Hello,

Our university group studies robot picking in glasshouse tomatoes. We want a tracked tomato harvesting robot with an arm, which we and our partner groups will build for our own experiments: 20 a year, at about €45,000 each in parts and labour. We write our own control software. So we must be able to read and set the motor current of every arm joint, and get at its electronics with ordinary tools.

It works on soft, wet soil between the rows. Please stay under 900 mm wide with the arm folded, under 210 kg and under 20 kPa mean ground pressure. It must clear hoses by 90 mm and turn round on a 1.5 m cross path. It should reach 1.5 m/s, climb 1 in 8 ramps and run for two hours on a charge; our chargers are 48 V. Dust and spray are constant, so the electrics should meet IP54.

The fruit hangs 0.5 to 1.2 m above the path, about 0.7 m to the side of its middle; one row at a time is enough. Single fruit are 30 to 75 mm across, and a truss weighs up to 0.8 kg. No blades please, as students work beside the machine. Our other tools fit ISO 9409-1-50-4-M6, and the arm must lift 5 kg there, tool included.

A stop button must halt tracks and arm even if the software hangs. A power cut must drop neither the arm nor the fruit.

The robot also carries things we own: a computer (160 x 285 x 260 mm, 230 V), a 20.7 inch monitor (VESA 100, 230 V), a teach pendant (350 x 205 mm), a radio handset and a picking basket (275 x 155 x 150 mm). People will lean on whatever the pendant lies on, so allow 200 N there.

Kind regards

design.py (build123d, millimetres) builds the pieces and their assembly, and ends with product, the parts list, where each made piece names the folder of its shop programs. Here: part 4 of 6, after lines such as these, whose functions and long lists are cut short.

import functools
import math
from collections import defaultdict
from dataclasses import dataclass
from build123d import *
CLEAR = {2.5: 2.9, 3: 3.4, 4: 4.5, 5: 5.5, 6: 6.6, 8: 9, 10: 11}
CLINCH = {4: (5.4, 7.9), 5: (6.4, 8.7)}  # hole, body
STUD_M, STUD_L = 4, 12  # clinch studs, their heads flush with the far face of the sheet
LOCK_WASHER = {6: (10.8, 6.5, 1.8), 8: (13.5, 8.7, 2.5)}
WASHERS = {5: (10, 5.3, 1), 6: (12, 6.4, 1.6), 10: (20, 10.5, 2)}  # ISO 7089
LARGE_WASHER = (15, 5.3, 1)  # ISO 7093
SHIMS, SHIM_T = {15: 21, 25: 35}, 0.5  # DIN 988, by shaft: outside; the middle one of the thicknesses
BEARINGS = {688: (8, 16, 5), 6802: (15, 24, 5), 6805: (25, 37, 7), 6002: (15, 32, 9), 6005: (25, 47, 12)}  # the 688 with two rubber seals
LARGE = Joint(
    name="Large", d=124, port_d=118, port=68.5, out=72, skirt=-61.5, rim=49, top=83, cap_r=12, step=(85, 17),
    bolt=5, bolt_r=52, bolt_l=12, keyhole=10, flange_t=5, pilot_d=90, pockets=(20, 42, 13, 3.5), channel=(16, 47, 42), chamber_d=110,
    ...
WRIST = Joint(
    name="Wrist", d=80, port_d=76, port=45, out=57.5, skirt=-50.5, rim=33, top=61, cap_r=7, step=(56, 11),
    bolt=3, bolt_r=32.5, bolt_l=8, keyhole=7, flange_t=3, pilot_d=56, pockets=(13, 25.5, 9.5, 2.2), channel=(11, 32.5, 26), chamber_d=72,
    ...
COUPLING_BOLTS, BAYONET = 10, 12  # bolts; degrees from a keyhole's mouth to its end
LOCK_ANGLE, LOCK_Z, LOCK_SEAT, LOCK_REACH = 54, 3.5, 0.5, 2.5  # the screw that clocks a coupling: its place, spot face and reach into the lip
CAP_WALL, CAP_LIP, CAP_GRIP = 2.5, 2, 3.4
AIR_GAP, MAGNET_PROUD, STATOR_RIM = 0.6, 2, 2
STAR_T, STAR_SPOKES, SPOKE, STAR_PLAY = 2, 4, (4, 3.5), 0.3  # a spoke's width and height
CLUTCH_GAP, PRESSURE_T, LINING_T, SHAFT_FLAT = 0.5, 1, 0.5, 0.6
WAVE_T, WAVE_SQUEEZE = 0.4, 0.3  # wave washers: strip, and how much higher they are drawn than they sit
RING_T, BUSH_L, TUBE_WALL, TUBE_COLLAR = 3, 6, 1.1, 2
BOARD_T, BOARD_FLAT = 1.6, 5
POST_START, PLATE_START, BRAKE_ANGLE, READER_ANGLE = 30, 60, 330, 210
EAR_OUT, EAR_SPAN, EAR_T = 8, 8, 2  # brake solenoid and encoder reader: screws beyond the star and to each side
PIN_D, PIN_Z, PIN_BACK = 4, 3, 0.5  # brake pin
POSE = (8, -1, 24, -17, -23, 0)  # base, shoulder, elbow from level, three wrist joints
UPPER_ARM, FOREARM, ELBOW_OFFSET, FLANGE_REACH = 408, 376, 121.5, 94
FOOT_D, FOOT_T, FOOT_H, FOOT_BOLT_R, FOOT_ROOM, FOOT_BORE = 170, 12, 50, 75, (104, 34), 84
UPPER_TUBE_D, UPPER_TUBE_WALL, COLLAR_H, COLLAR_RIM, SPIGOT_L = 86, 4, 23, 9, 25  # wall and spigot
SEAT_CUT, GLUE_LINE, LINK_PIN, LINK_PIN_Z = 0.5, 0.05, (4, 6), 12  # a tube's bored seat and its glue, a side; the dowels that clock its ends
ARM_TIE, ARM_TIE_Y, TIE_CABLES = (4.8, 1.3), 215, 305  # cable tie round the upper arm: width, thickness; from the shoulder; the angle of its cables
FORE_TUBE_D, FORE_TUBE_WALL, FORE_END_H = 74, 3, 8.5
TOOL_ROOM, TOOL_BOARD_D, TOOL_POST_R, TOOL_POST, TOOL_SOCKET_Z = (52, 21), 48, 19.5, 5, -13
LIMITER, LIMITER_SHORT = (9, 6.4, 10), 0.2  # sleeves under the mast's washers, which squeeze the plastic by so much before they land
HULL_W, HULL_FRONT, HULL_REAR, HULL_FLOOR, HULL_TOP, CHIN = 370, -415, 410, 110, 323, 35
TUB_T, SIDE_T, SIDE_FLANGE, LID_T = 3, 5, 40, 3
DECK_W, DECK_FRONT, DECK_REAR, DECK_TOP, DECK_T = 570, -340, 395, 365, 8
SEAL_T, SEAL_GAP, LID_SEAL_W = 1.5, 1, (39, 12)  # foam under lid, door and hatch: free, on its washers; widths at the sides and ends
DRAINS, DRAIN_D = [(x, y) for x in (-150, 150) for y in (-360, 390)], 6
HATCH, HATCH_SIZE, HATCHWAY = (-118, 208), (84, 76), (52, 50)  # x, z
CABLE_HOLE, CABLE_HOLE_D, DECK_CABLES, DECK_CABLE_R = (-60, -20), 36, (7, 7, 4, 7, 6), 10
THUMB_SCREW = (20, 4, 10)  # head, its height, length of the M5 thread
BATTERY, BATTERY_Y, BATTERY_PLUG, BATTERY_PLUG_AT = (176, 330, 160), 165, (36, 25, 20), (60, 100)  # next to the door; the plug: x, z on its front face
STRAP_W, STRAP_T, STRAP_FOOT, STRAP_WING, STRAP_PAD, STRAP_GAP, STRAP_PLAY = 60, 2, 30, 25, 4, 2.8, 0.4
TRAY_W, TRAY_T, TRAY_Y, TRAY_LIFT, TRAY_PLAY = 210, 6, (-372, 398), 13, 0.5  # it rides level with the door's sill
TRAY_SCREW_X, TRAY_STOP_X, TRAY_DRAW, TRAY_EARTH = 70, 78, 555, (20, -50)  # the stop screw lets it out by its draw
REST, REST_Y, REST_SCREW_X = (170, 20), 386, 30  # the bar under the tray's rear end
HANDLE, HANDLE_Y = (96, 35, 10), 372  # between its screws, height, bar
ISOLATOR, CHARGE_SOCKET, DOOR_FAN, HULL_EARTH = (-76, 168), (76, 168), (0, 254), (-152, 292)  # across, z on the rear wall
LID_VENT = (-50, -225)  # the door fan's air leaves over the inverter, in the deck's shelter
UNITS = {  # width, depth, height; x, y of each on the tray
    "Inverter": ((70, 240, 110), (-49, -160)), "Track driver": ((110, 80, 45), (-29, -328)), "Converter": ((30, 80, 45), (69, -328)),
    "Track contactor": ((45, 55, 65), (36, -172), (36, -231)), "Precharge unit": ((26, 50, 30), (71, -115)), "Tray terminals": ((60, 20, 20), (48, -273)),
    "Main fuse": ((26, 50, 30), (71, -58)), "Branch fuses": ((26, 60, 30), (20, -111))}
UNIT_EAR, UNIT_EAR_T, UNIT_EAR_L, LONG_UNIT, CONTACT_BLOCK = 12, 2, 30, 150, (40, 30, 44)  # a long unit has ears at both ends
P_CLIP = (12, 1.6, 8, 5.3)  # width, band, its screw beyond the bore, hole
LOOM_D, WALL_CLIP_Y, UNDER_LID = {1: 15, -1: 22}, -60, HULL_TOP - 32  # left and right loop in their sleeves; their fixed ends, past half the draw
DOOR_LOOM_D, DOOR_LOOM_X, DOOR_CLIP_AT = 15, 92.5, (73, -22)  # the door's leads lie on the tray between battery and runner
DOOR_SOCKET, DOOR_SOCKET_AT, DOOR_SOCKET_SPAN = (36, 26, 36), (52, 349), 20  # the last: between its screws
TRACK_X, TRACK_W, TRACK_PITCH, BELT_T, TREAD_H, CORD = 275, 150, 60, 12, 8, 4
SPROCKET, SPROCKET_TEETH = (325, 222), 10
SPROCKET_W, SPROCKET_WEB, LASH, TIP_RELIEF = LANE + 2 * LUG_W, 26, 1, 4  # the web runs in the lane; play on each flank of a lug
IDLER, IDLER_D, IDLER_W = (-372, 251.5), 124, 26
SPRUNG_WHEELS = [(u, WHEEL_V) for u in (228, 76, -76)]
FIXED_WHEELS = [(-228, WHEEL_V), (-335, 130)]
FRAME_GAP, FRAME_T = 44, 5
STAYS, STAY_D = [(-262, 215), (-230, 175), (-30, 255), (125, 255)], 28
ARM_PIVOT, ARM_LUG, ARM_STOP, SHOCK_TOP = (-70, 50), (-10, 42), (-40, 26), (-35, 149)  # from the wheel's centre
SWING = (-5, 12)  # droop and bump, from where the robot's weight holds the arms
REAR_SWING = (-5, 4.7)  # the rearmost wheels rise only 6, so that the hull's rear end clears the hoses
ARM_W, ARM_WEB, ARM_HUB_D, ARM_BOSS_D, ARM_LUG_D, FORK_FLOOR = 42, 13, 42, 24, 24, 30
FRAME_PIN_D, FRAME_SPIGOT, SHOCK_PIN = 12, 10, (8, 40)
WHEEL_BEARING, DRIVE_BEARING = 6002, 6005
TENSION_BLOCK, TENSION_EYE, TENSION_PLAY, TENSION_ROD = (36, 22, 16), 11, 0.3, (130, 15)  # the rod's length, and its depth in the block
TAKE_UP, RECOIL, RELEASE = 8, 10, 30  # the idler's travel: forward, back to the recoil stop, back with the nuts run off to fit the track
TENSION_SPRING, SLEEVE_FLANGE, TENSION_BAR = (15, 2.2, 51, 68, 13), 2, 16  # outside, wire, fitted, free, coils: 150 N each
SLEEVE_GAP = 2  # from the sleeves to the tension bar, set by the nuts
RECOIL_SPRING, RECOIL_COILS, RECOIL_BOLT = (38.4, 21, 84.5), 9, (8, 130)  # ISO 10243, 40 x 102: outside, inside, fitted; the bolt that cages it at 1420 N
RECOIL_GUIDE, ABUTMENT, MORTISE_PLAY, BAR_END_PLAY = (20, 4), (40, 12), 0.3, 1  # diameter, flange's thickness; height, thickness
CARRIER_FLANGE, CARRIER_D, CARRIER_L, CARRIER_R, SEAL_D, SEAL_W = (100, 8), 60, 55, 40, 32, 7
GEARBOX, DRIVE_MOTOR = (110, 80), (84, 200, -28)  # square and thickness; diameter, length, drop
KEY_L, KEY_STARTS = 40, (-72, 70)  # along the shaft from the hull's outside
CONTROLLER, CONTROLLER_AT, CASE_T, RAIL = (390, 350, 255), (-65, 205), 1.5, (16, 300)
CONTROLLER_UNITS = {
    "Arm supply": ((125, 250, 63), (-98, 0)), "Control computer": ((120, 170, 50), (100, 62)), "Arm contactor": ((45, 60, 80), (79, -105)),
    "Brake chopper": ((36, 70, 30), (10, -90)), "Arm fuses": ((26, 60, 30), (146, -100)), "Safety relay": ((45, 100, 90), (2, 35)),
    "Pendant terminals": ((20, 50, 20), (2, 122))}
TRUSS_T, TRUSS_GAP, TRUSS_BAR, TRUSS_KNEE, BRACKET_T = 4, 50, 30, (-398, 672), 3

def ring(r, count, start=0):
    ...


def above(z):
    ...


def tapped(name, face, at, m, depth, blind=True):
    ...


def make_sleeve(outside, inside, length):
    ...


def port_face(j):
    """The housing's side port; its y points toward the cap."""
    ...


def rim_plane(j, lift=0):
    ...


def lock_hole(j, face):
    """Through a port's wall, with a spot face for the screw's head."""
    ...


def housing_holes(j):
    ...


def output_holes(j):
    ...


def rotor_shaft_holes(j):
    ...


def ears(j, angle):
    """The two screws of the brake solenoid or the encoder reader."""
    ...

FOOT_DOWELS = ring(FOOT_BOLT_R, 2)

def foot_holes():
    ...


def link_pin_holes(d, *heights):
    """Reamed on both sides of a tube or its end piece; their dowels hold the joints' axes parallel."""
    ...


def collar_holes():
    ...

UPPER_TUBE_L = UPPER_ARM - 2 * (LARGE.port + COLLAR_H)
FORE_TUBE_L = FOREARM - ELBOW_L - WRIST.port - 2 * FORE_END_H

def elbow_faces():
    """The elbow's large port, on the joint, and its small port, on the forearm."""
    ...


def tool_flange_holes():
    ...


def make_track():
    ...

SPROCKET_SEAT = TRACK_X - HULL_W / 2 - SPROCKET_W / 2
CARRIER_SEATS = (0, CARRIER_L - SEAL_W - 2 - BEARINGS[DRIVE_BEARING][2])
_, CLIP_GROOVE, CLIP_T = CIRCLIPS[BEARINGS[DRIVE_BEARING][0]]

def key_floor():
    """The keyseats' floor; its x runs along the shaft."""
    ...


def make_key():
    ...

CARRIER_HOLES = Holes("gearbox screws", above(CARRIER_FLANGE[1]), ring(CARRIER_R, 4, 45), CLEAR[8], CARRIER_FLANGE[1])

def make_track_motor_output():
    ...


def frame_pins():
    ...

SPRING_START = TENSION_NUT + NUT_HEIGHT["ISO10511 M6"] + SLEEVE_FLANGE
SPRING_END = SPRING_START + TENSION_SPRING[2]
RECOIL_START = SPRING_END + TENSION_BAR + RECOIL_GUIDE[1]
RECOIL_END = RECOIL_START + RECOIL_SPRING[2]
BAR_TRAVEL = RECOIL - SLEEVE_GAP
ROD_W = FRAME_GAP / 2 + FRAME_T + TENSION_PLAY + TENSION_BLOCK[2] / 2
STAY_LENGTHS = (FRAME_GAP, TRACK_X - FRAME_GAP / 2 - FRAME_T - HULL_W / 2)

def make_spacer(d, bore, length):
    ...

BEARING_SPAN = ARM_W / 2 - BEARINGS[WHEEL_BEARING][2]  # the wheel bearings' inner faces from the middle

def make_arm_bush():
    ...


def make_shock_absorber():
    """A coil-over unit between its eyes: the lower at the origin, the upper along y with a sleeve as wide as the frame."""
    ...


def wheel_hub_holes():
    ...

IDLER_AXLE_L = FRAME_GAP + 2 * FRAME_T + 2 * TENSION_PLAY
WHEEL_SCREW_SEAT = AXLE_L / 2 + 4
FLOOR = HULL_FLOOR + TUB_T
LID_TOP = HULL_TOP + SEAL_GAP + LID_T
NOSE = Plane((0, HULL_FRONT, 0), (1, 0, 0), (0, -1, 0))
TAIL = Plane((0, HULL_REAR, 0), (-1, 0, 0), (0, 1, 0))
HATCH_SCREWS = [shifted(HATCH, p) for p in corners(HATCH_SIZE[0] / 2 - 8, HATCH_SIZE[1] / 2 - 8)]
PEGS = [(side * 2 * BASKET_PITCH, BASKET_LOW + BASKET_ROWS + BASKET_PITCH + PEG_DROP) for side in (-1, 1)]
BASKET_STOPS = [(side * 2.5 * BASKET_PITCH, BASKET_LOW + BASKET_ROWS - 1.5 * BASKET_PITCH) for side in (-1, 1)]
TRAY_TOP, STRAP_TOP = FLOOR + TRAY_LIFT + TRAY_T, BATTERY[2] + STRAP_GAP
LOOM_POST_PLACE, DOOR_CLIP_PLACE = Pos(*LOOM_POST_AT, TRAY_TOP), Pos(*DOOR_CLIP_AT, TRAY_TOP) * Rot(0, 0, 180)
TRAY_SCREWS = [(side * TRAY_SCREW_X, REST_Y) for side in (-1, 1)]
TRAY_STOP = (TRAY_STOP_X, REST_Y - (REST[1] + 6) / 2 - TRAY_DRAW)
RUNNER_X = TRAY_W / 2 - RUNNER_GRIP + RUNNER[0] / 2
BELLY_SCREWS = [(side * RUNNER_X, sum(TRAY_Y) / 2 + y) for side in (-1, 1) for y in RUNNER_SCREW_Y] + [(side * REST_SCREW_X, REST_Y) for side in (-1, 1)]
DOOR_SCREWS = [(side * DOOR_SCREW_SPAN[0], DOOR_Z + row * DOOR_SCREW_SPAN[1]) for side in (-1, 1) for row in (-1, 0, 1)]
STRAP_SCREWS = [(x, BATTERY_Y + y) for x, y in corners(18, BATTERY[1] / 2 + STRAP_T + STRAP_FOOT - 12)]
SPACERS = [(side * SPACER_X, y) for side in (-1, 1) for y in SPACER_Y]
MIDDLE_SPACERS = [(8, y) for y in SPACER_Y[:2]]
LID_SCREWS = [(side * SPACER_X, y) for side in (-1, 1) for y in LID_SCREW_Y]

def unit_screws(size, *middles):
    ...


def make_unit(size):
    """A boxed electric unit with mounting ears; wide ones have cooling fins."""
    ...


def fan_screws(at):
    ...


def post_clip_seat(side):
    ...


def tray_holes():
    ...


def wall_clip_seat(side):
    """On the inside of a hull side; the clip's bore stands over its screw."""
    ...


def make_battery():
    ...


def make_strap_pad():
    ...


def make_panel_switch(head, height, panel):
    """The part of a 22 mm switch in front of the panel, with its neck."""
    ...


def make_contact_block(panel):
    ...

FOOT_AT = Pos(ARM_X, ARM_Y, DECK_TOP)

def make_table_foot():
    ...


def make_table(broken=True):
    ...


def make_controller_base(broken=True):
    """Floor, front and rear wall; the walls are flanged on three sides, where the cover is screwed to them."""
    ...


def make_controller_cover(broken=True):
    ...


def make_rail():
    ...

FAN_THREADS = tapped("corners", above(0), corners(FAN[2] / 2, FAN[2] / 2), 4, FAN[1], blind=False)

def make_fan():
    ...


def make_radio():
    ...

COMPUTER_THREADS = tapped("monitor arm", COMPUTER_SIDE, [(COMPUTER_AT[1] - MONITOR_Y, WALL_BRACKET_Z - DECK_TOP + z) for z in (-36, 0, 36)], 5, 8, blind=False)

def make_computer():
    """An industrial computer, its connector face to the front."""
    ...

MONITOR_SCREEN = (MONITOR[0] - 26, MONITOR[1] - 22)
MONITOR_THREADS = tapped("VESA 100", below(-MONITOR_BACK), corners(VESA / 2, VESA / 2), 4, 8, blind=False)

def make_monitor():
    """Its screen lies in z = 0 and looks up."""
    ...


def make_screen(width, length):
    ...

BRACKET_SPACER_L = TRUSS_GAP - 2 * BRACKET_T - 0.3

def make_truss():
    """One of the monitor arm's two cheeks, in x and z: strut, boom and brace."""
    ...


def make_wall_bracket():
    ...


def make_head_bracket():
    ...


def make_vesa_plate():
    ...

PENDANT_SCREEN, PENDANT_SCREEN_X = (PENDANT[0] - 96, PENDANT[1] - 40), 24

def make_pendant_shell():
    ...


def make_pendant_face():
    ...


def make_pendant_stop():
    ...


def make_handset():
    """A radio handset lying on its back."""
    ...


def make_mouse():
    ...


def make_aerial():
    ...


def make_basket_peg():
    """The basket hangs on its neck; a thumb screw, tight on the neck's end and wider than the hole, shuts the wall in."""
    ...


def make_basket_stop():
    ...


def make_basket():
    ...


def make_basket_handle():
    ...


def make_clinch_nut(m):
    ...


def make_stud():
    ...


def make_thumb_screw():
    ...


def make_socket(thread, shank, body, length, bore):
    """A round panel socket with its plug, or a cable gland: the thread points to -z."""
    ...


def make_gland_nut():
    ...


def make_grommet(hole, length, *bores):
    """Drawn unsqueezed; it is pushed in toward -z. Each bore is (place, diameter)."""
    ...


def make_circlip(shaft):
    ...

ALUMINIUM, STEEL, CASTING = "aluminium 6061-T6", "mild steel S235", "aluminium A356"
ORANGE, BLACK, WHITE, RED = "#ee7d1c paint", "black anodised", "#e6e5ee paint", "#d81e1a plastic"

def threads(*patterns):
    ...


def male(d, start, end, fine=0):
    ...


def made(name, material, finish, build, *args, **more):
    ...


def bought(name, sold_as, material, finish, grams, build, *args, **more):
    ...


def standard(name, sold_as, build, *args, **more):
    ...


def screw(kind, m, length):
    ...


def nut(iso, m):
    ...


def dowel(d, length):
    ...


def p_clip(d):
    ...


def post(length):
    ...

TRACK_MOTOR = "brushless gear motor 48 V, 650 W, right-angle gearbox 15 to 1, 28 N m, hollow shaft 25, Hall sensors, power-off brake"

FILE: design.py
bought("Track motor output", TRACK_MOTOR, "steel", "bright steel", 480, make_track_motor_output)
bought("Track", "rubber track belt 150 x 60 x 34, aramid cord, two rows of drive lugs", "rubber", "#38383b rubber", 5950, make_track)
bought("Shock absorber", "coil-over spring shock absorber with bushed eyes, 115 long, 20 stroke, 40 N/mm, preloaded to 150 N", "steel", "black paint", 190, make_shock_absorber)
bought("Arm bush", "flanged plain bush 12 x 14 x 9, flange 20, plastic", "PA6", "dark grey plastic", 0.8, make_arm_bush)
bought("Shaft seal", "rotary shaft seal 32 x 47 x 7, nbr", "rubber", "black rubber", 14, make_sleeve, BEARINGS[DRIVE_BEARING][1], SEAL_D, SEAL_W)
bought("Circlip", "external circlip 25 x 1.2", "spring steel", "blackened steel", 2, make_circlip, 25, flexible=True)
bought("Small circlip", "external circlip 15 x 1", "spring steel", "blackened steel", 0.7, make_circlip, 15, flexible=True)
for m, size in WASHERS.items():
    standard(f"Washer M{m}", f"ISO7089 M{m}", make_sleeve, *size)
bought("Large washer", "large washer 5.3 x 15 x 1", "steel", "zinc steel", 1.2, make_sleeve, *LARGE_WASHER)
for m, size in LOCK_WASHER.items():
    bought(f"Lock washer M{m}", f"wedge-locking washer pair for M{m}", "hardened steel", "zinc steel", round(0.15 * m, 1), make_sleeve, *size)
bought("Earth lug", "ring terminal for M4 on a toothed washer", "copper", "tin", 0.8, make_sleeve, 8, 4.3, 2)
bought("Strap pad", "self-adhesive foam strip 56 x 4, cut to length", "foam", "black foam", 8, make_strap_pad)
bought("Charging socket", "capped charging socket M16, 58 V 10 A", "brass", "nickel", 30, make_socket, 16, 9, 22, 12, 9.5, threads=male(16, 0, -9))
bought("End washer", "large washer 8.4 x 32 x 3", "steel", "zinc steel", 18, make_sleeve, 32, 8.4, 3)
bought("Key 40", "round-ended shaft key 8 x 7, 40 long", "steel C45", "bright steel", 16, make_key)
bought("Battery", "lithium iron phosphate battery 48 V, 30 Ah, with protection board, thermistor and shrouded plug", "plastic", "#2a4f9c plastic", 14500, make_battery)
for name, sold_as, grams in (
        ("Inverter", "isolated sine inverter 48 V to 230 V, 1500 W, with 6 A breaker and residual current trip", 2400),
        ("Track driver", "dual brushless driver 48 V, 2 x 20 A, twice that for ten seconds, CAN, two-channel safe torque off that drops its two brake outputs", 700),
        ("Converter", "DC converter 48 V to 24 V, 2 A", 150), ("Track contactor", "DC contactor 48 V, 100 A, coil 24 V, with mirror contact", 380),
        ("Precharge unit", "precharge resistor 47 ohm, 25 W, with a 0.5 s on-delay for a 24 V coil", 60),
        ("Tray terminals", "covered terminal block, 12 ways, 6 A", 40), ("Pendant terminals", "covered terminal block, 10 ways, 6 A", 35),
        ("Safety relay", "safety relay 24 V, two two-channel stop inputs, feedback loop, six contacts that open at once", 320),
        ("Main fuse", "covered fuse block with an 80 A and a 15 A fuse, 58 V", 70), ("Branch fuses", "fuse block with a 40 A and a 3 A fuse, 58 V", 60),
        ("Arm supply", "enclosed power supply 230 V to 48 V, 960 W", 1900), ("Control computer", "motion control computer 48 V, CAN, Ethernet, safety inputs", 900),
        ("Arm contactor", "two-channel safety contactor 48 V, 40 A, coils 24 V, with mirror contacts", 400), ("Arm fuses", "fuse block with a 20 A and a 3 A fuse, 58 V", 60),
        ("Brake chopper", "shunt regulator with resistor, clamps at 52 V, 50 W", 180)):
    bought(name, sold_as, "aluminium", "aluminium" if grams > 500 else "dark grey plastic", grams, make_unit, {**UNITS, **CONTROLLER_UNITS}[name][0])
for name, sold_as, finish, head, panel in (("Isolator", "rotary battery isolator 22 mm, 100 A", "black plastic", 32, TUB_T),
                                           ("Rear stop", "mushroom emergency stop, 22 mm neck, two break contacts", "#d81e1a plastic", 40, CASE_T)):
    bought(name, sold_as, "plastic", finish, 35, make_panel_switch, head, 32, panel)
    bought(f"{name} contacts", sold_as, "plastic", "dark grey plastic", 45, make_contact_block, panel)

made("Table", "aluminium 5052-H32", WHITE, make_table)
made("Table foot", ALUMINIUM, "aluminium", make_table_foot)
made("Controller base", "steel DC01", "#d9d8e6 paint", make_controller_base)
made("Controller cover", "steel DC01", "#d9d8e6 paint", make_controller_cover)
made("Controller rail", ALUMINIUM, "aluminium", make_rail)
made("Truss", STEEL, "black paint", make_truss)
made("Wall bracket", STEEL, "black paint", make_wall_bracket)
made("Head bracket", STEEL, "black paint", make_head_bracket)
made("VESA plate", STEEL, "black paint", make_vesa_plate)
made("Truss spacer", ALUMINIUM, BLACK, make_spacer, 14, CLEAR[6], TRUSS_GAP)
made("Bracket spacer", ALUMINIUM, BLACK, make_spacer, 14, CLEAR[6], BRACKET_SPACER_L)
made("Basket peg", "stainless steel 303", "stainless steel", make_basket_peg)
made("Basket stop", "stainless steel 303", "stainless steel", make_basket_stop)
bought("Thumb screw", "low knurled thumb screw M5 x 10, head 20 x 4, with a nylon locking patch", "stainless steel 303", "stainless steel", 11, make_thumb_screw,
       threads=male(5, 0, -THUMB_SCREW[2]))
standard("Stud", f"STUD M{STUD_M}x{STUD_L}", make_stud)
for m in CLINCH:
    standard(f"Clinch nut M{m}", f"CLINCH M{m}", make_clinch_nut, m)
bought("Gland", "cable gland M16", "nylon", "black plastic", 8, make_socket, 16, 9, 21, 20, 10, threads=male(16, 0, -9))
bought("Gland nut", "gland lock nut M16", "nylon", "black plastic", 1.5, make_gland_nut, threads=threads(tapped("thread", above(5), [(0, 0)], 16, 5)))
bought("Deck grommet", "sealing grommet for a 36 hole, with a bore for each of five cables", "rubber", "black rubber", 48, make_grommet, CABLE_HOLE_D,
       DECK_TOP - HULL_TOP + 3, *zip(ring(DECK_CABLE_R, len(DECK_CABLES)), DECK_CABLES))
bought("Lead grommet", "sealing grommet for an 8 hole and a 3 cable", "rubber", "black rubber", 0.4, make_grommet, 8, 4, ((0, 0), 3))
bought("Drain plug", "flat rubber plug for a 6 hole in 3 sheet", "rubber", "black rubber", 0.3, make_grommet, DRAIN_D, TUB_T + 1)
bought("Limiter", "compression limiter sleeve 9 x 6.4 x 10", "brass", "brass", 2.7, make_sleeve, *LIMITER)
bought("Fan", "fan 92 x 25, 48 V, 3 W", "plastic", "black plastic", 95, make_fan, threads=threads(FAN_THREADS))
bought("Radio", "data radio 2.4 GHz with aerial, USB 5 V", "aluminium", "black paint", 220, make_radio)
bought("Computer", "industrial computer 230 V, 250 W", "steel", "#b9bbba paint", 6500, make_computer, threads=threads(COMPUTER_THREADS))
bought("Aerial", "satellite aerial on a magnet", "ferrite magnet", "black plastic", 160, make_aerial)
bought("Monitor", "monitor 20.7 inch, VESA 100, 230 V", "plastic", "#17181c plastic", 1700, make_monitor, threads=threads(MONITOR_THREADS))
bought("Monitor screen", "monitor 20.7 inch, VESA 100, 230 V", "glass", "#1b2943 paint", 900, make_screen, *MONITOR_SCREEN)
bought("Mouse", "cordless mouse", "plastic", "#14161c plastic", 85, make_mouse)
TEACH_PENDANT = "teach pendant 12 inch with emergency stop"
bought("Pendant shell", TEACH_PENDANT, "plastic", "#ee5230 plastic", 900, make_pendant_shell)
bought("Pendant face", TEACH_PENDANT, "plastic", "#222226 plastic", 450, make_pendant_face)
bought("Pendant screen", TEACH_PENDANT, "glass", "#7c8b9c paint", 400, make_screen, *PENDANT_SCREEN)
bought("Pendant stop", TEACH_PENDANT, "plastic", RED, 30, make_pendant_stop)
bought("Handset", "radio handset 2.4 GHz, two sticks", "plastic", "#1c1c22 plastic", 520, make_handset)
bought("Basket", "hand basket 275 x 155 x 150 with two bails", "PP", "#e9b97c plastic", 230, make_basket)
bought("Basket handle", "hand basket 275 x 155 x 150 with two bails", "PP", "#dcd6d6 plastic", 20, make_basket_handle)


# ================================================================ where each copy stands, and how it gets there
places, bodies = defaultdict(list), defaultdict(list, hull=[])
joins, joints, couples, loops, stops, springs, bends, drives, cables, order, treads = ([] for _ in range(11))
HERE = Location()
FLIP = Rot(180, 0, 0)


def copy(piece, at, body="hull"):
    places[piece].append(at)
    bodies[body].append(name := f"{piece}-{len(places[piece])}")
    return name


def point(frame, *p):
    return [round(v, 3) for v in (frame * Pos(*p)).position]


def way(frame, direction=(0, 0, 1)):
    return [round(v, 6) for v in (frame * Pos(direction)).position - frame.position]


def put(names, frame=None, travel=0, direction=(0, 0, 1)):
    """A step of the order: the copies come from that direction of the frame."""
    step = {"put": [names] if isinstance(names, str) else list(names)}
    return {**step, "from": way(frame, direction), "travel": travel} if frame else step


def group(name, steps, frame, travel, direction=(0, 0, 1), **more):
    return [{"group": name, "steps": steps}, {**put("@" + name, frame, travel, direction), **more}]


def fit(piece, frame, points, body="hull", travel=30):
    """Puts copies of a screw, nut or pin on points of a frame, from above."""
    return put([copy(piece, frame * Pos(*p), body) for p in points], frame, travel)


def fasten(kind, m, length, frame, points, body="hull"):
    return fit(screw(kind, m, length), frame, points, body, length + 4)


def fill(holes, kind, length, frame, body="hull", lift=0):
    """Puts screws in a pattern of holes, their heads in its counterbores or lift above its face."""
    m = holes.d if holes.kind == "tap" else next(m for m, d in CLEAR.items() if d == holes.d)
    sunk = holes.head[1] if holes.head else 0
    return fit(screw(kind, m, length), frame * holes.face.location * Pos(0, 0, lift - sunk), holes.at, body, length + sunk + 4)


def locked(kind, m, length, seat, body="hull"):
    """A screw on a wedge-locking washer."""
    return [fit(f"Lock washer M{m}", seat, [(0, 0)], body, 15), fasten(kind, m, length, seat, [(0, 0, LOCK_WASHER[m][2])], body)]


def clinch_nuts(m, face, points, sheet, behind):
    """Pressed into the back of a sheet that is so thick; their screws draw them against it."""
    step = fit(f"Clinch nut M{m}", face * Pos(0, 0, -behind) * FLIP, [(x, -y) for x, y in points], travel=8)
    joins.extend([name, sheet, "press"] for name in step["put"])
    return step


def studs(face, points, sheet, t):
    """They stand out of a face, pressed in from the back of its sheet; their nuts clamp the work to the sheet."""
    names = [copy("Stud", face * Pos(*p, -t)) for p in points]
    joins.extend([name, sheet, "press"] for name in names)
    return put(names, face, STUD_L + 4, (0, 0, -1))


def small_nuts(face, points):
    return fit(nut("ISO10511", STUD_M), face, points, travel=STUD_L + 4)


def earth(seat, length=0):
    """An earth lead's own screw, or without a length its own stud's nut, on bare metal."""
    over = seat * Pos(0, 0, 2)
    return [fit("Earth lug", seat, [(0, 0)], travel=STUD_L), fasten("Cap screw", 4, length, over, [(0, 0)]) if length else small_nuts(over, [(0, 0)])]


def hinge(name, on, moves, frame, **more):
    joints.append({"name": name, "type": "hinge", "on": on, "moves": moves, "at": point(frame, 0, 0, 0), "axis": way(frame), **more})


def bearing(number, at, shaft, hub, floats=False):
    """Both rings of a ball bearing, each pressed on its partner unless the outer one floats; shaft and hub are (copy, body)."""
    rings = [copy(f"Bearing {number} {side} ring", at, body) for side, (_, body) in (("inner", shaft), ("outer", hub))]
    joins.append([rings[0], shaft[0], "press"])  # the shaft's seat is k5 and drawn at its nominal size
    if not floats:
        joins.append([rings[1], hub[0], "press"])
    return rings


# ---------------------------------------------------------------- chassis
def across(x, side=1):
    """The frame of the running gear at x: u, v and w."""
    return Plane((x, 0, 0), (0, 1, 0), (1, 0, 0)).location * (HERE if side > 0 else Rot(0, 180, 0))


def wheel_set(name, at, hub, parent):
    """An axle in its two bearings; gives its steps, and those of the wheels, which come later."""
    axle = copy("Wheel axle", at, name)
    inside, later, wheels = [put(axle, at, 80)], [], []
    for end in (at, at * FLIP):
        inside.append(put(bearing(WHEEL_BEARING, end * Pos(0, 0, BEARING_SPAN), (axle, name), (hub, parent)), end, 45))
        wheels.append(copy("Road wheel", end, name))
        later += [put(wheels[-1], end, 40), *locked("Cap screw", 6, 16, end * Pos(0, 0, WHEEL_SCREW_SEAT), name)]
    hinge(name, parent, name, at)
    return inside, later, wheels


def track_drive(label, side):
    """Bearing carrier, shaft, gear motor and sprocket of one side."""
    out = across(side * HULL_W / 2) * Pos(*SPROCKET) * (HERE if side > 0 else FLIP)
    turning, width = f"{label} sprocket", BEARINGS[DRIVE_BEARING][2]
    carrier, shaft = copy("Bearing carrier", out), copy("Drive shaft", out, turning)
    rings = [bearing(DRIVE_BEARING, out * Pos(0, 0, z), (shaft, turning), (carrier, "hull")) for z in CARRIER_SEATS]
    seal, clip = copy("Shaft seal", out * Pos(0, 0, CARRIER_SEATS[1] + width + 1.5)), copy("Circlip", out * Pos(0, 0, -CLIP_T), turning)
    keys = [copy("Key 40", out * key_floor().location * Pos(start, 0, 0), turning) for start in KEY_STARTS]
    joins.extend([[seal, carrier, "press"], [clip, shaft, "snap"], *[[key, shaft, "press"] for key in keys]])  # seal and P9 keyseats at nominal size
    box = across(side * (HULL_W / 2 - SIDE_T - GEARBOX[1] / 2)) * Pos(*SPROCKET)
    motor, sleeve = copy("Track motor", box), copy("Track motor output", box, turning)
    sprocket = copy("Sprocket", out * Pos(0, 0, SPROCKET_SEAT), turning)
    end = out * Pos(0, 0, SPROCKET_SEAT + SPROCKET_W)
    order.append(put([motor, sleeve], HERE, 320) | {"path": [[-side * 50, 0, 0], [0, 0, 320]]})
    inboard = (0, 0, -1)
    # the outer bearing is pressed on the bare shaft, and the carrier on that bearing, whose outer ring stands on a tube;
    # then the shaft's end stands on the anvil, and a sleeve presses both rings of the inner bearing home
    steps = [put(shaft), put(rings[1], out, 140, inboard), put(carrier, out, 150, inboard), put(rings[0], out, 105, inboard),
             put(clip, out, 90, inboard), put(seal, out, 80), put(keys, out, 12, (1, 0, 0))]
    order.extend(group(f"{label} drive shaft", steps, out, 95))
    order.extend([fill(CARRIER_HOLES, "Cap screw", 25, out), put(sprocket, out, SPROCKET_W + 10), put(copy("End washer", end, turning), out, 10),
                  *locked("Button screw", 8, 16, end * Pos(0, 0, 3), turning)])
    hinge(f"{label} track", "hull", turning, box)
    drives.append({"joint": f"{label} track", "by": [motor, sleeve], "rated": 28, "peak": 70, "speed": 1200, "brake": True})
    return sprocket

def swing_arm(name, at, pins, piece, swing):
    """A sprung wheel pair: arm, bushes, axle and shock absorber, on three frame pins. As it stands, the spring has sunk 5 and bears 280 N at the
    wheels, their share of the weight and of the belt's pull; from there they can drop 6 and rise 16, the rearmost only 6."""
    arm = copy(piece, at, name)
    pivot = at * Pos(*ARM_PIVOT)
    steps = [put(arm)]
    for end in (pivot, pivot * FLIP):
        steps.append(put(bush := copy("Arm bush", end * Pos(0, 0, ARM_W / 2), name), end, 15))
        joins.append([bush, arm, "press"])
    inside, later, wheels = wheel_set(f"{name} wheels", at, arm, name)
    lean = math.degrees(math.atan2(ARM_LUG[0] - SHOCK_TOP[0], SHOCK_TOP[1] - ARM_LUG[1]))
    shock = copy("Shock absorber", at * Pos(*ARM_LUG) * Rot(0, 0, lean))
    pin = fit(dowel(*SHOCK_PIN), at, [(*ARM_LUG, -SHOCK_PIN[1] / 2)], name, ARM_W + 4)  # shut in between the frame plates
    joins.append([pin["put"][0], arm, "press"])
    steps += [*inside, put(shock, at * Rot(0, 0, lean), 30, (0, 1, 0)), pin]
    hinge(name, "hull", name, pivot, range=list(swing))
    stops.extend({"joint": name, "at": angle, "between": [arm, pins[1]]} for angle in swing)
    springs.append({"copy": shock, "from": ["hull", point(at, *SHOCK_TOP, 0)], "to": [name, point(at, *ARM_LUG, 0)]})
    return group(name, steps, at, 60), later, wheels


def recoil_unit(name, at):
    """A die spring, caged on the bench between the tension bar and the abutment. The bolt bears its preload, so the track doesn't;
    the bar stands fast against the motor's peak pull, and gives way to a stone."""
    line, (m, length) = at * Rot(0, 90, 0), RECOIL_BOLT
    cross_bar = copy("Tension bar", at * Pos(SPRING_END + TENSION_BAR / 2, 0, 0), name)
    guide, spring = (copy(piece, line * Pos(0, 0, RECOIL_START), name) for piece in ("Recoil guide", "Recoil spring"))
    abutment = copy("Recoil abutment", line * Pos(0, 0, RECOIL_END))
    bolt = copy(screw("Bolt", m, length), line * Pos(0, 0, SPRING_END) * FLIP)
    steps = [put(abutment), *[put(piece, line, length + 4, (0, 0, -1)) for piece in (spring, guide, cross_bar, bolt)],
             fit(nut("ISO10511", m), line, [(0, 0, RECOIL_END + ABUTMENT[1])])]
    joints.append({"name": name, "type": "slide", "on": "hull", "moves": name, "at": point(line, 0, 0, SPRING_END), "axis": way(at, (-1, 0, 0)), "range": [-BAR_TRAVEL, 0]})
    stops.extend([{"joint": name, "at": -BAR_TRAVEL, "between": [guide, abutment]}, {"joint": name, "at": 0, "between": [cross_bar, bolt]}])
    springs.append({"copy": spring, "from": ["hull", point(line, 0, 0, RECOIL_END)], "to": [name, point(line, 0, 0, RECOIL_START)]})
    return group(name, steps, at, 60), cross_bar


def tensioner(name, at, axle, plate, recoil, cross_bar):
    """Two light springs push the idler forward, so that the track stays taut as the wheels rise; under the motor's pull their sleeves land on the tension bar."""
    steps = []
    for end in (at, at * FLIP):
        seat = end * Pos(0, 0, IDLER_AXLE_L / 2)
        line = end * Pos(0, 0, ROD_W) * Rot(0, 90, 0)
        block = copy("Tension block", seat, name)
        rod = copy("Tension rod", line * Pos(0, 0, TENSION_BLOCK[0] - TENSION_EYE - TENSION_ROD[1] + TENSION_ROD[0]), name)
        lock = copy(nut("ISO10511", 6), line * Pos(0, 0, SPRING_START - SLEEVE_FLANGE) * FLIP, name)
        sleeve, spring = (copy(piece, line * Pos(0, 0, SPRING_START), name) for piece in ("Recoil sleeve", "Tension spring"))
        joins.append([rod, block, "glue"])  # thread locker
        parts = [put(block), put(rod, line, 20), put(lock, line, 90), put(sleeve, line, 80), put(spring, line, 80)]
        steps += [*group(f"{block} with its spring", parts, line, 30, (0, 0, -1)), *locked("Button screw", 6, 30, seat * Pos(0, 0, TENSION_BLOCK[2]), name)]
        springs.append({"copy": spring, "from": [recoil, point(line, 0, 0, SPRING_END)], "to": [name, point(line, 0, 0, SPRING_START)]})
    joints.append({"name": name, "type": "slide", "on": recoil, "moves": name, "at": point(at, 0, 0, 0), "axis": way(at, (-1, 0, 0)), "range": [-SLEEVE_GAP, TAKE_UP]})
    stops.extend([{"joint": name, "at": -SLEEVE_GAP, "between": [sleeve, cross_bar]}, {"joint": name, "at": TAKE_UP, "between": [axle, plate]}])
    return steps


def track_frame(label, side, sprocket):
    """Two plates with everything between them; then the wheels and the track."""
    mid, half = across(side * TRACK_X), FRAME_GAP / 2
    faces = (mid * Pos(0, 0, half + FRAME_T), mid * Pos(0, 0, -half - FRAME_T))
    pins = [copy("Frame pin" if k % 3 else "Pivot pin", mid * Pos(*p)) for k, p in enumerate(frame_pins())]
    plate = copy("Frame plate", faces[1])
    steps, last, rolling = [put(plate), put(pins, mid, 20)], [], []
    for face, sign in ((faces[0], 1), (faces[1] * FLIP, -1)):
        pivots = [(u, sign * v) for u, v in frame_pins()[::3]]
        last += [fit("Large washer", face, pivots, travel=10), fasten("Button screw", 5, 12, face * Pos(0, 0, LARGE_WASHER[2]), pivots)]
    for k, centre in enumerate(SPRUNG_WHEELS):
        arm_steps, later, wheels = swing_arm(f"{label} arm {k + 1}", mid * Pos(*centre), pins[3 * k:],
                                             *(("Swing arm", SWING) if k else ("Rear swing arm", REAR_SWING)))
        steps, last = steps + arm_steps, last + later
        rolling.append((f"{label} arm {k + 1} wheels", wheels[0]))
    for k, centre in enumerate(FIXED_WHEELS):
        at, name = mid * Pos(*centre), f"{label} front wheels {k + 1}"
        hub = copy("Wheel hub", at)
        inside, later, wheels = wheel_set(name, at, hub, "hull")
        steps += group(f"{label} hub {k + 1}", [put(hub), *inside], at, 60)
        last = [*[fill(h, "Button screw", 14, at, lift=FRAME_T) for h in wheel_hub_holes()], *last, *later]
        rolling.append((name, wheels[0]))
    at, name, slide, recoil = mid * Pos(*IDLER), f"{label} idler", f"{label} tensioner", f"{label} recoil"
    idler, axle = copy("Idler", at, name), copy("Idler axle", at, slide)
    inside = [put(idler), put(axle, at, 60)]
    inside += [put(bearing(WHEEL_BEARING, end * Pos(0, 0, BEARING_SPAN), (axle, slide), (idler, name)), end, 30) for end in (at, at * FLIP)]
    caged, cross_bar = recoil_unit(recoil, at)
    steps += [*group(name, inside, at, 60), *caged, fit("Frame spacer", mid, [(*p, -half) for p in STAYS], travel=60),
              put(copy("Frame plate", mid * Pos(0, 0, half)), mid, 60), *last, *tensioner(slide, at, axle, plate, recoil, cross_bar)]
    hinge(name, slide, name, at)
    rolling.append((name, idler))
    out, face = (0, 0, side), faces[side < 0]
    stays = [copy("Frame stay", across(side * (HULL_W + STAY_LENGTHS[1]) / 2) * Pos(*p, -STAY_LENGTHS[1] / 2)) for p in STAYS]
    turned = HERE if side > 0 else FLIP
    washers = [copy("Washer M10", face * Pos(*p) * turned) for p in STAYS]
    bolts = [copy(screw("Cap screw", 10, 140), face * Pos(*p) * turned * Pos(0, 0, WASHERS[10][2])) for p in STAYS]
    nuts = [copy(nut("ISO10511", 10), across(side * (HULL_W / 2 - SIDE_T)) * Pos(*p) * turned * FLIP) for p in STAYS]
    order.extend([*group(f"{label} frame", [*steps, put(washers, mid, 30, out), put(bolts, mid, 150, out), put(stays, mid, 100, (0, 0, -side))], mid, 170, out),
                  {"put": nuts, "path": [[-50 * side, 0, 0], [0, 0, 200]]}])
    track = copy("Track", mid)
    treads.extend(list(pair) for pair in (rolling[0], rolling[3]))
    order.append({"put": [track], "in_place": "wound"})  # an endless belt, laid over with the idler right back and the sprocket and outer wheels off
    bends.append([track, idler])
    couples.extend({"follows": joint, "drive": f"{label} track", "between": [wheel, sprocket], "belt": track} for joint, wheel in rolling)


def chassis():
    tub, sides = copy("Hull tub", HERE), [copy(f"Hull side {label}", HERE) for label in ("left", "right")]
    joins.extend([tub, side, "weld"] for side in sides)  # MIG fillets, inside
    nose, tail = NOSE.location, TAIL.location
    bond = tail * Pos(*HULL_EARTH, -TUB_T) * FLIP
    order.extend([put(tub), clinch_nuts(4, nose, HATCH_SCREWS, tub, TUB_T), clinch_nuts(4, tail, DOOR_SCREWS, tub, TUB_T), studs(bond, [(0, 0)], tub, TUB_T),
                  put(sides[0], HERE, 60, (1, 0, 0)), put(sides[1], HERE, 60, (-1, 0, 0)), *earth(bond)])
    plugs = fit("Drain plug", Pos(0, 0, HULL_FLOOR) * FLIP, [(x, -y) for x, y in DRAINS], travel=10)  # pulled from below to let water out
    joins.extend([plug, tub, "press"] for plug in plugs["put"])
    order.append(plugs)
    for label, side in (("left", 1), ("right", -1)):
        track_frame(label, side, track_drive(label, side))
    hatch = nose * Pos(0, 0, SEAL_GAP)
    blank = [fasten("Button screw", 4, 10, hatch * Pos(0, 0, TUB_T), [HATCH]), small_nuts(hatch * Pos(*HATCH) * FLIP, [(0, 0)])]  # a blanking screw in its middle
    standoffs = [fit("Basket peg", nose, PEGS), fit("Basket stop", nose, BASKET_STOPS)]
    joins.extend([name, tub, "glue"] for step in standoffs for name in step["put"])  # bedded in sealant, which also keeps them from turning
    order.extend([*group("hatch", [*sealed("Hatch", hatch, nose, "Washer M5", HATCH_SCREWS), *blank], nose, 20),
                  fasten("Button screw", 4, 10, hatch * Pos(0, 0, TUB_T), HATCH_SCREWS), *standoffs,
                  fasten("Cap screw", 5, 12, nose * Pos(0, 0, -TUB_T) * FLIP, [(x, -z) for x, z in PEGS + BASKET_STOPS])])


def sealed(piece, at, face, washer, screws):
    """A cover with its foam and the washers that lie in it, over a face of the hull."""
    cover, seal = copy(piece, at), copy(f"{piece} seal", face * Pos(0, 0, SEAL_GAP - SEAL_T))
    joins.append([seal, cover, "glue"])
    return [put(cover), put(seal, face, 10, (0, 0, -1)), put([copy(washer, face * Pos(*p)) for p in screws], face, 10, (0, 0, -1))]


def deck():
    top, plate = Pos(0, 0, LID_TOP), Pos(0, 0, DECK_TOP)
    steps = sealed("Lid", HERE, Pos(0, 0, HULL_TOP), "Large washer", SPACERS + LID_SCREWS)
    steps += [clinch_nuts(5, top, MIDDLE_SPACERS, "Lid-1", LID_T), clinch_nuts(4, top, fan_screws(LID_VENT), "Lid-1", LID_T),
              *filter_cover(top, LID_VENT, 10)]  # only filtered air passes this mat, so it needs no changing
    order.extend([*group("lid", steps, HERE, 40), fasten("Button screw", 5, 10, top, LID_SCREWS),
                  fit("Deck spacer", top, SPACERS + MIDDLE_SPACERS), put(copy("Deck", HERE), HERE, 40), fasten("Sunk screw", 5, 50, plate, SPACERS),
                  fasten("Sunk screw", 5, 45, plate, MIDDLE_SPACERS), put(grommet := copy("Deck grommet", plate * Pos(*CABLE_HOLE)), HERE, 60)])
    joins.append([grommet, "Deck-1", "press"])


def panel_switch(name, place):
    return [put(copy(name, place), place, 20), put(copy(f"{name} contacts", place), place, 15, (0, 0, -1))]


def filter_cover(face, at, length):
    """Its screws go on into a fan or into clinch nuts."""
    return [put([copy(piece, face * Pos(*at)) for piece in ("Filter", "Filter seal")], face, 20), fasten("Button screw", 4, length, face * Pos(0, 0, 4), fan_screws(at))]


def loom_clip(d, seat, length=10):
    legs = seat * Pos(0, 0, 2 * P_CLIP[1])
    return [fit(p_clip(d), seat, [(0, 0)], travel=10), fit("Washer M5", legs, [(0, 0)], travel=10), fasten("Button screw", 5, length, legs, [(0, 0, WASHERS[5][2])])]


def electrics():
    """The tray slides in through the rear door. With the door unplugged it comes out the same way by its handle, the battery first, on its two service loops."""
    floor, top = Pos(0, sum(TRAY_Y) / 2, FLOOR), Pos(0, 0, TRAY_TOP)
    runners = [copy("Tray runner", floor * Pos(RUNNER_X, 0)), copy("Tray runner", floor * Rot(0, 0, 180) * Pos(RUNNER_X, 0))]
    order.extend([*[{"put": [runner], "path": [[-40 * side, 0, 0], [0, 0, 230]]} for runner, side in zip(runners, (1, -1))],
                  put(copy("Tray rest", Pos(0, REST_Y, FLOOR)), HERE, 230),
                  fasten("Button screw", 5, 12, Pos(0, 0, HULL_FLOOR) * FLIP, [(x, -y) for x, y in BELLY_SCREWS])])
    steps = [put(copy("Tray", HERE)), *earth(top * Pos(*TRAY_EARTH), 6), put(copy("Tray handle", top * Pos(0, HANDLE_Y)), HERE, 20),
             put([copy(half, top * Pos(*DOOR_SOCKET_AT)) for half in ("Door socket", "Door plug")], HERE, 20),
             put(copy("Loom post", LOOM_POST_PLACE), HERE, 20), fill(tray_holes()[3], "Sunk screw", 14, HERE)]
    for name, (size, *middles) in UNITS.items():
        steps += [fit(name, top, middles, travel=130), fasten("Cap screw", 4, 6, top * Pos(0, 0, UNIT_EAR_T), unit_screws(size, *middles))]
    steps += loom_clip(DOOR_LOOM_D, DOOR_CLIP_PLACE)
    for side, d in LOOM_D.items():
        steps += loom_clip(d, LOOM_POST_PLACE * post_clip_seat(side).location, 12)
    at = top * Pos(0, BATTERY_Y)
    strap, pad = copy("Battery strap", at), copy("Strap pad", at * Pos(0, 0, STRAP_TOP))
    joins.append([pad, strap, "glue"])
    steps += [put(copy("Battery", at), HERE, 130), *group("battery strap", [put(strap), put(pad, HERE, 170, (0, 0, -1))], HERE, 180),
              fasten("Cap screw", 4, 6, top * Pos(0, 0, STRAP_T), STRAP_SCREWS)]
    order.extend([*group("tray", steps, HERE, HULL_REAR - TRAY_Y[0] + 20, (0, 1, 0)), fasten("Cap screw", 5, 16, top, TRAY_SCREWS),
                  fasten("Cap screw", 6, 16, top, [TRAY_STOP])])
    for side, d in LOOM_D.items():  # the screws are set in thread sealant
        order.extend({"put": step["put"], "path": [[-(SIDE_FLANGE + 10) * side, 0, 0], [0, 0, 100]]} for step in loom_clip(d, wall_clip_seat(side).location))
    inside = TAIL.location * Pos(0, 0, SEAL_GAP)
    outside = inside * Pos(0, 0, TUB_T)
    steps = [*sealed("Door", inside, TAIL.location, "Washer M5", DOOR_SCREWS),
             put(copy("Fan", inside * Pos(*DOOR_FAN)), inside, 20, (0, 0, -1)), *filter_cover(outside, DOOR_FAN, 16),
             fit("Charging socket", outside, [CHARGE_SOCKET]), fit("Gland nut", inside * Pos(*CHARGE_SOCKET) * FLIP, [(0, 0)], travel=10),
             *panel_switch("Isolator", outside * Pos(*ISOLATOR))]
    order.extend([*group("door", steps, inside, 60), fasten("Button screw", 4, 10, outside, DOOR_SCREWS)])


# ---------------------------------------------------------------- arm
def port(j, housing):
    return housing * port_face(j).location


def on_port(j, face):
    """The frame of the output that is coupled to a port."""
    return face * Pos(0, 0, j.out)


def under_output(j, output):
    """The frame of the housing whose port is coupled to an output."""
    return output * Pos(0, 0, -j.out) * port_face(j).location.inverse()


def arm_frames():
    q1, q2, q3, q4, q5, q6 = POSE
    output1 = on_port(LARGE, FOOT_AT * Pos(0, 0, FOOT_H))
    housing1 = output1 * Rot(0, 0, q1)
    output2 = on_port(LARGE, port(LARGE, housing1))
    housing2 = output2 * Rot(0, 0, q2)
    housing3 = housing2 * Pos(0, UPPER_ARM, 0) * Rot(0, 0, 180)
    output3 = housing3 * Rot(0, 0, q3 - 90)
    housing4 = output3 * Pos(0, FOREARM, -ELBOW_OFFSET) * FLIP
    output4 = housing4 * Rot(0, 0, 90 - q4)
    housing5 = under_output(WRIST, output4)
    output5 = housing5 * Rot(0, 0, 90 - q5)
    housing6 = under_output(WRIST, output5)
    return [housing1, housing2, housing3, housing4, housing5, housing6], [output1, output2, output3, output4, output5, housing6 * Rot(0, 0, 180 + q6)]


HOUSINGS, OUTPUTS = arm_frames()
TOOL = OUTPUTS[5] * Pos(0, 0, -FLANGE_REACH) * Rot(0, 180, 0)
ARM_TIE_PLACE = port(LARGE, HOUSINGS[1]) * Pos(0, 0, ARM_TIE_Y - LARGE.port)
AXES = [  # name, size, the link that holds its housing, the link on its output
    ("base", LARGE, "shoulder link", "hull"), ("shoulder", LARGE, "upper arm", "shoulder link"), ("elbow", LARGE, "upper arm", "forearm"),
    ("wrist 1", WRIST, "forearm", "wrist link 1"), ("wrist 2", WRIST, "wrist link 1", "wrist link 2"), ("wrist 3", WRIST, "wrist link 2", "hand")]


def coupling_bolts(j, face, body):
    """Started in the port, with room under their heads for the flange."""
    return fasten("Bolt", j.bolt, j.bolt_l, face * Pos(0, 0, j.flange_t), ring(j.bolt_r, COUPLING_BOLTS), body)


def couple_on(name, steps, face, way_out):
    """A bayonet coupling: the group is the keyhole side (way_out 1) or the port side (-1). Once it is turned home and clocked, and before its band
    goes on, an open-ended torque spanner tightens the bolts crosswise through the slit: M5 to 6 N m through 5.5, M3 to 1.3 N m through 4."""
    return group(name, steps, face, 30, (0, 0, way_out), turn={"at": point(face, 0, 0, 0), "axis": way(face), "angle": -way_out * BAYONET})


def band(j, face, seat, body):
    joins.append([name := copy(f"{j.name} band", face, body), seat, "press"])
    return {"put": [name], "in_place": "opened"}


def lock_screw(j, face, body):
    """Goes through the port's wall into the lip, which it clocks and keeps from turning back."""
    length = (j.port_d - j.pilot_d) / 2 - LOCK_SEAT + LOCK_REACH
    return fill(lock_hole(j, Plane.XY), "Cap screw", round(length), face, body) | {"travel": 100}


def slip_clutch(k, shaft):
    """The brake star between its friction washers; gives the steps and the star.
    Two faces with friction 0.35 slip at 1.39 N m in the large joints (110 N at radius 18) and 0.37 N m in the wrist's (55 N at 9.6):
    167 and 37 N m at the joint, over the load and under what the reducers bear in an emergency stop. The shim is picked, in steps
    of 0.1, to give the spring its fitted height; 0.1 of wear on each lining then takes about a tenth of the force."""
    (name, j, _, _), at = AXES[k], HOUSINGS[k]
    spinning, over, (free, fitted) = f"{name} rotor", j.star_z + STAR_T, j.disc[3:]

    def part(piece, z, body=spinning):
        return copy(f"{j.name} {piece}", at * Pos(0, 0, z), body)

    stack = [part("clutch spacer", j.bearing_top), part("pressure ring", j.star_z - LINING_T - PRESSURE_T), part("friction washer", j.star_z - LINING_T),
             part("brake star", 0, f"{name} star"), part("friction washer", over), part("pressure ring", over + LINING_T),
             part("clutch spring", j.clip_z - SHIM_T - (free + fitted) / 2), part("clutch shim", j.clip_z - SHIM_T),
             copy("Circlip" if j is LARGE else "Small circlip", at * Pos(0, 0, j.clip_z), spinning)]
    joins.extend([[stack[2], stack[1], "glue"], [stack[4], stack[5], "glue"], [stack[-1], shaft, "snap"]])
    hinge(f"{name} slip", spinning, f"{name} star", at * Pos(0, 0, j.star_z), holds_by=[stack[4], stack[3]])
    return [put(piece, at, 50) for piece in stack], stack[3]


def joint_module(k):
    """Builds one joint; gives its steps and its output flange."""
    (name, j, held, driven), at, out = AXES[k], HOUSINGS[k], OUTPUTS[k]
    spinning, down = f"{name} rotor", (0, 0, -1)

    def part(piece, body, z=0, frame=at):
        return copy(f"{j.name} {piece}", frame * Pos(0, 0, z), body)

    housing, stator, windings = part("housing", held), part("stator", held, j.stator_z), part("windings", held, j.stator_z)
    case, output, wave = part("reducer case", held), part("reducer output", driven, frame=out), part("reducer input", spinning)
    shaft, rotor = part("rotor shaft", spinning), part("rotor", spinning, j.stator_z - MAGNET_PROUD)
    bush, plate = part("tube bush", spinning, j.shaft_end - BUSH_L), part("bearing plate", held)
    flange, tube, liner = (part(piece, driven, frame=out) for piece in ("output flange", "cable tube", "liner"))
    rings = part("motor ring", spinning, j.shaft_end - RING_T), part("output ring", driven, j.shaft_end + 1, out)
    tail = bearing(j.bearing, at * Pos(0, 0, j.bearing_top - BEARINGS[j.bearing][2]), (shaft, spinning), (plate, held), floats=True)
    joins.extend([[stator, housing, "glue"], [rotor, shaft, "glue"], [bush, shaft, "press"], [tube, flange, "glue"],
                  [rings[0], shaft, "glue"], [rings[1], tube, "glue"], [liner, tube, "press"]])
    hinge(spinning, held, spinning, at)
    clutch, star = slip_clutch(k, shaft)
    reducer_screws, plate_screws, _ = housing_holes(j)
    top, posts = at * Pos(0, 0, j.plate_top), ring(j.post_r, 3, POST_START)
    brake, reader = (top * Rot(0, 0, a) * Pos(j.star_d / 2 + EAR_OUT, 0, 0) for a in (BRAKE_ANGLE, READER_ANGLE))
    solenoid, pin = copy("Brake solenoid", brake, held), copy("Brake pin", brake, f"{name} brake")
    steps = [put(housing), put([stator, windings], at, 90),
             *group(f"{name} gearing", [put([case, output, wave]), put(shaft, at, 20), fill(rotor_shaft_holes(j), "Cap screw", 8, at, spinning),
                                        put(rotor, at, 60), put(bush, at, 15)], at, 120, down),
             fill(reducer_screws, "Cap screw", j.gear_screws[0], at, held, j.gear_t), put(tail, at, 60),
             put(part("bearing spring", held, j.bearing_top - WAVE_SQUEEZE / 2), at, 60), put(plate, at, 60),
             fill(plate_screws, "Cap screw", 12 if j is LARGE else 8, at, held, j.plate_t), *clutch, put(rings[0], at, 50),
             *group(f"{name} output", [put(flange), put(tube, out, 135, down), put(liner, out, 140, down)], out, 145, down),
             fill(output_holes(j), "Cap screw", j.gear_screws[1], out, driven), put(rings[1], at, 40),
             put([solenoid, pin], at, 50), put(copy("Encoder reader", reader, held), at, 50),
             fasten("Cap screw", 2.5, 6, top * Pos(0, 0, EAR_T), ears(j, BRAKE_ANGLE) + ears(j, READER_ANGLE), held),
             fit(post(j.posts[0]), top, posts, held, 50), put(part("drive board", held, j.board_z), at, 40),
             fit(post(j.posts[1]), at * Pos(0, 0, j.board_z + BOARD_T), posts, held),
             put(part("cap gasket", held, frame=at * rim_plane(j).location), at, 60), put(cap := part("cap", held), at, 60),
             fasten("Cap screw", 3, 8, at * Pos(0, 0, j.post_top + CAP_GRIP), posts, held)]
    if name in ("base", "wrist 1"):
        steps.append(put(mount := copy("Tie mount", at * Pos(0, 0, j.top), held), at, 10))
        joins.append([mount, cap, "glue"])
    on, moves = (driven, held) if k < 2 else (held, driven)
    drawn = (POSE[0], POSE[1], POSE[2] + 90, -POSE[3], -POSE[4], POSE[5])[k]
    hinge(name, on, moves, at, range=[-175 - drawn, 175 - drawn])
    stroke = PIN_BACK + SPOKE[1]
    joints.append({"name": f"{name} brake", "type": "slide", "on": held, "moves": f"{name} brake", "at": point(brake, 0, 0, PIN_Z), "axis": way(brake, (-1, 0, 0)),
                   "range": [0, stroke], "holds_by": [solenoid, pin]})  # the coil holds it back, its spring drives it in
    stops.extend({"joint": f"{name} brake", "at": end, "between": [pin, stop]} for end, stop in ((0, solenoid), (stroke, star)))
    couples.append({"follows": spinning, "drive": name, "ratio": j.ratio if k < 2 else -j.ratio, "between": [wave, output], "unit": True})
    # stretched level with the full 5 kg, the shoulder needs 120 N m: a short lift, within the reducer's 140 N m of mean load
    drives.append({"joint": name, "by": [stator, rotor], "brake": True,
                   **({"rated": 87, "peak": 200, "speed": 150} if j is LARGE else {"rated": 10, "peak": 35, "speed": 180})})
    return steps, flange


def from_the_side(names, frame, lift, direction):
    """Screws that come in from the side, and then go down into their holes."""
    return {"put": names, "path": [way(frame, (0, 0, lift)), way(frame, tuple(120 * c for c in direction))]}


def collar_screws(end):
    holes = collar_holes()
    names = fill(holes, "Cap screw", LARGE.bolt_l, end, "upper arm")["put"]
    return [from_the_side([n for n, p in zip(names, holes.at) if p[0] * side > 0], end, 40, (side, 0, 0)) for side in (1, -1)]


def link_tube(name, end_piece, d, length, start, ends, body):
    """A tube with its two end pieces, glued and dowelled; gives the steps and the end pieces."""
    at = ends[0] * Pos(0, 0, start)
    pieces, tube = [copy(end_piece, end, body) for end in ends], copy(name, at, body)
    steps = [put(tube), *[put(piece, end, 30, (0, 0, -1)) for piece, end in zip(pieces, ends)]]
    joins.extend([piece, tube, "glue"] for piece in pieces)
    for hole in link_pin_holes(d, LINK_PIN_Z, length - LINK_PIN_Z):
        steps.append(fit(dowel(*LINK_PIN), at * hole.face.location * Pos(0, 0, -LINK_PIN[1] - 0.1), hole.at, body, 10))
        joins.append([steps[-1]["put"][0], tube, "press"])
    return steps, pieces, tube


def arm():
    modules, flanges = zip(*[joint_module(k) for k in range(6)])
    faces = [out * Pos(0, 0, -j.out) for out, (_, j, _, _) in zip(OUTPUTS, AXES)]
    bolts, _, _, socket, tie = foot_holes()
    pins = fit(dowel(6, 16), FOOT_AT * Pos(0, 0, -DECK_T), FOOT_DOWELS)
    joins.extend([pin, "Deck-1", "press"] for pin in pins["put"])
    foot, plug = copy("Foot", FOOT_AT), FOOT_AT * socket.face.location * Pos(0, 0, -socket.head[1])
    order.extend([pins, put(foot, HERE, 30), fill(bolts, "Cap screw", 20, FOOT_AT), put(copy("Arm socket", plug), plug, 15)])
    seat = FOOT_AT * tie.face.location * Pos(0, 0, -tie.depth)
    order.append(put(mount := copy("Tie mount", seat), seat, 40))
    joins.append([mount, foot, "glue"])
    for k in (0, 1):
        order.extend([coupling_bolts(LARGE, faces[k], AXES[k][3]), *couple_on(f"{AXES[k][0]} joint", modules[k], faces[k], 1),
                      lock_screw(LARGE, faces[k], AXES[k][3]), band(LARGE, faces[k], flanges[k], AXES[k][3])])

    ends = [port(LARGE, HOUSINGS[k]) for k in (1, 2)]
    steps, _, tube = link_tube("Upper arm tube", "Upper arm collar", UPPER_TUBE_D, UPPER_TUBE_L, COLLAR_H, ends, "upper arm")
    tie = copy("Arm tie", ARM_TIE_PLACE, "upper arm")
    joins.append([tie, tube, "tie"])
    order.extend([*group("upper arm", steps, ends[0], 20), lock_screw(LARGE, ends[0], "upper arm"), *collar_screws(ends[0]),
                  *group("elbow joint", modules[2], ends[0], 20), lock_screw(LARGE, ends[1], "upper arm"), *collar_screws(ends[1]), {"put": [tie], "in_place": "tied"}])

    ends = [faces[2] * elbow_faces()[1].location, port(WRIST, HOUSINGS[3])]
    elbow = [put(copy("Elbow", faces[2], "forearm")), coupling_bolts(LARGE, faces[2], "forearm"), coupling_bolts(WRIST, ends[0], "forearm")]
    steps, fittings, _ = link_tube("Forearm tube", "Forearm end", FORE_TUBE_D, FORE_TUBE_L, FORE_END_H, ends, "forearm")
    order.extend([*couple_on("elbow casting", elbow, faces[2], -1), lock_screw(LARGE, faces[2], "forearm"), band(LARGE, faces[2], flanges[2], "forearm"),
                  *couple_on("forearm", steps, ends[0], 1), lock_screw(WRIST, ends[0], "forearm"), band(WRIST, ends[0], fittings[0], "forearm")])
    for k, face, seat in ((3, ends[1], fittings[1]), (4, faces[3], flanges[3]), (5, faces[4], flanges[4])):
        order.extend([*couple_on(f"{AXES[k][0]} joint", [*modules[k], coupling_bolts(WRIST, face, AXES[k][2])], face, -1),
                      lock_screw(WRIST, face, AXES[k][2]), band(WRIST, face, seat, AXES[k][2])])

    at = faces[5]
    _, _, _, feet, socket = tool_flange_holes()
    floor, plug = at * feet.face.location, at * socket.face.location * Pos(0, 0, -socket.head[1])
    steps = [put(copy("Tool flange", at, "hand")), fit(post(TOOL_POST), floor, feet.at, "hand"), put(copy("Tool board", floor * Pos(0, 0, TOOL_POST), "hand"), at, 30),
             fasten("Cap screw", 3, 5, floor * Pos(0, 0, TOOL_POST + BOARD_T), feet.at, "hand"), put(copy("Tool socket", plug, "hand"), plug, 15),
             coupling_bolts(WRIST, at, "hand")]
    order.extend([*couple_on("tool flange", steps, at, -1), lock_screw(WRIST, at, "hand"), band(WRIST, at, flanges[5], "hand")])
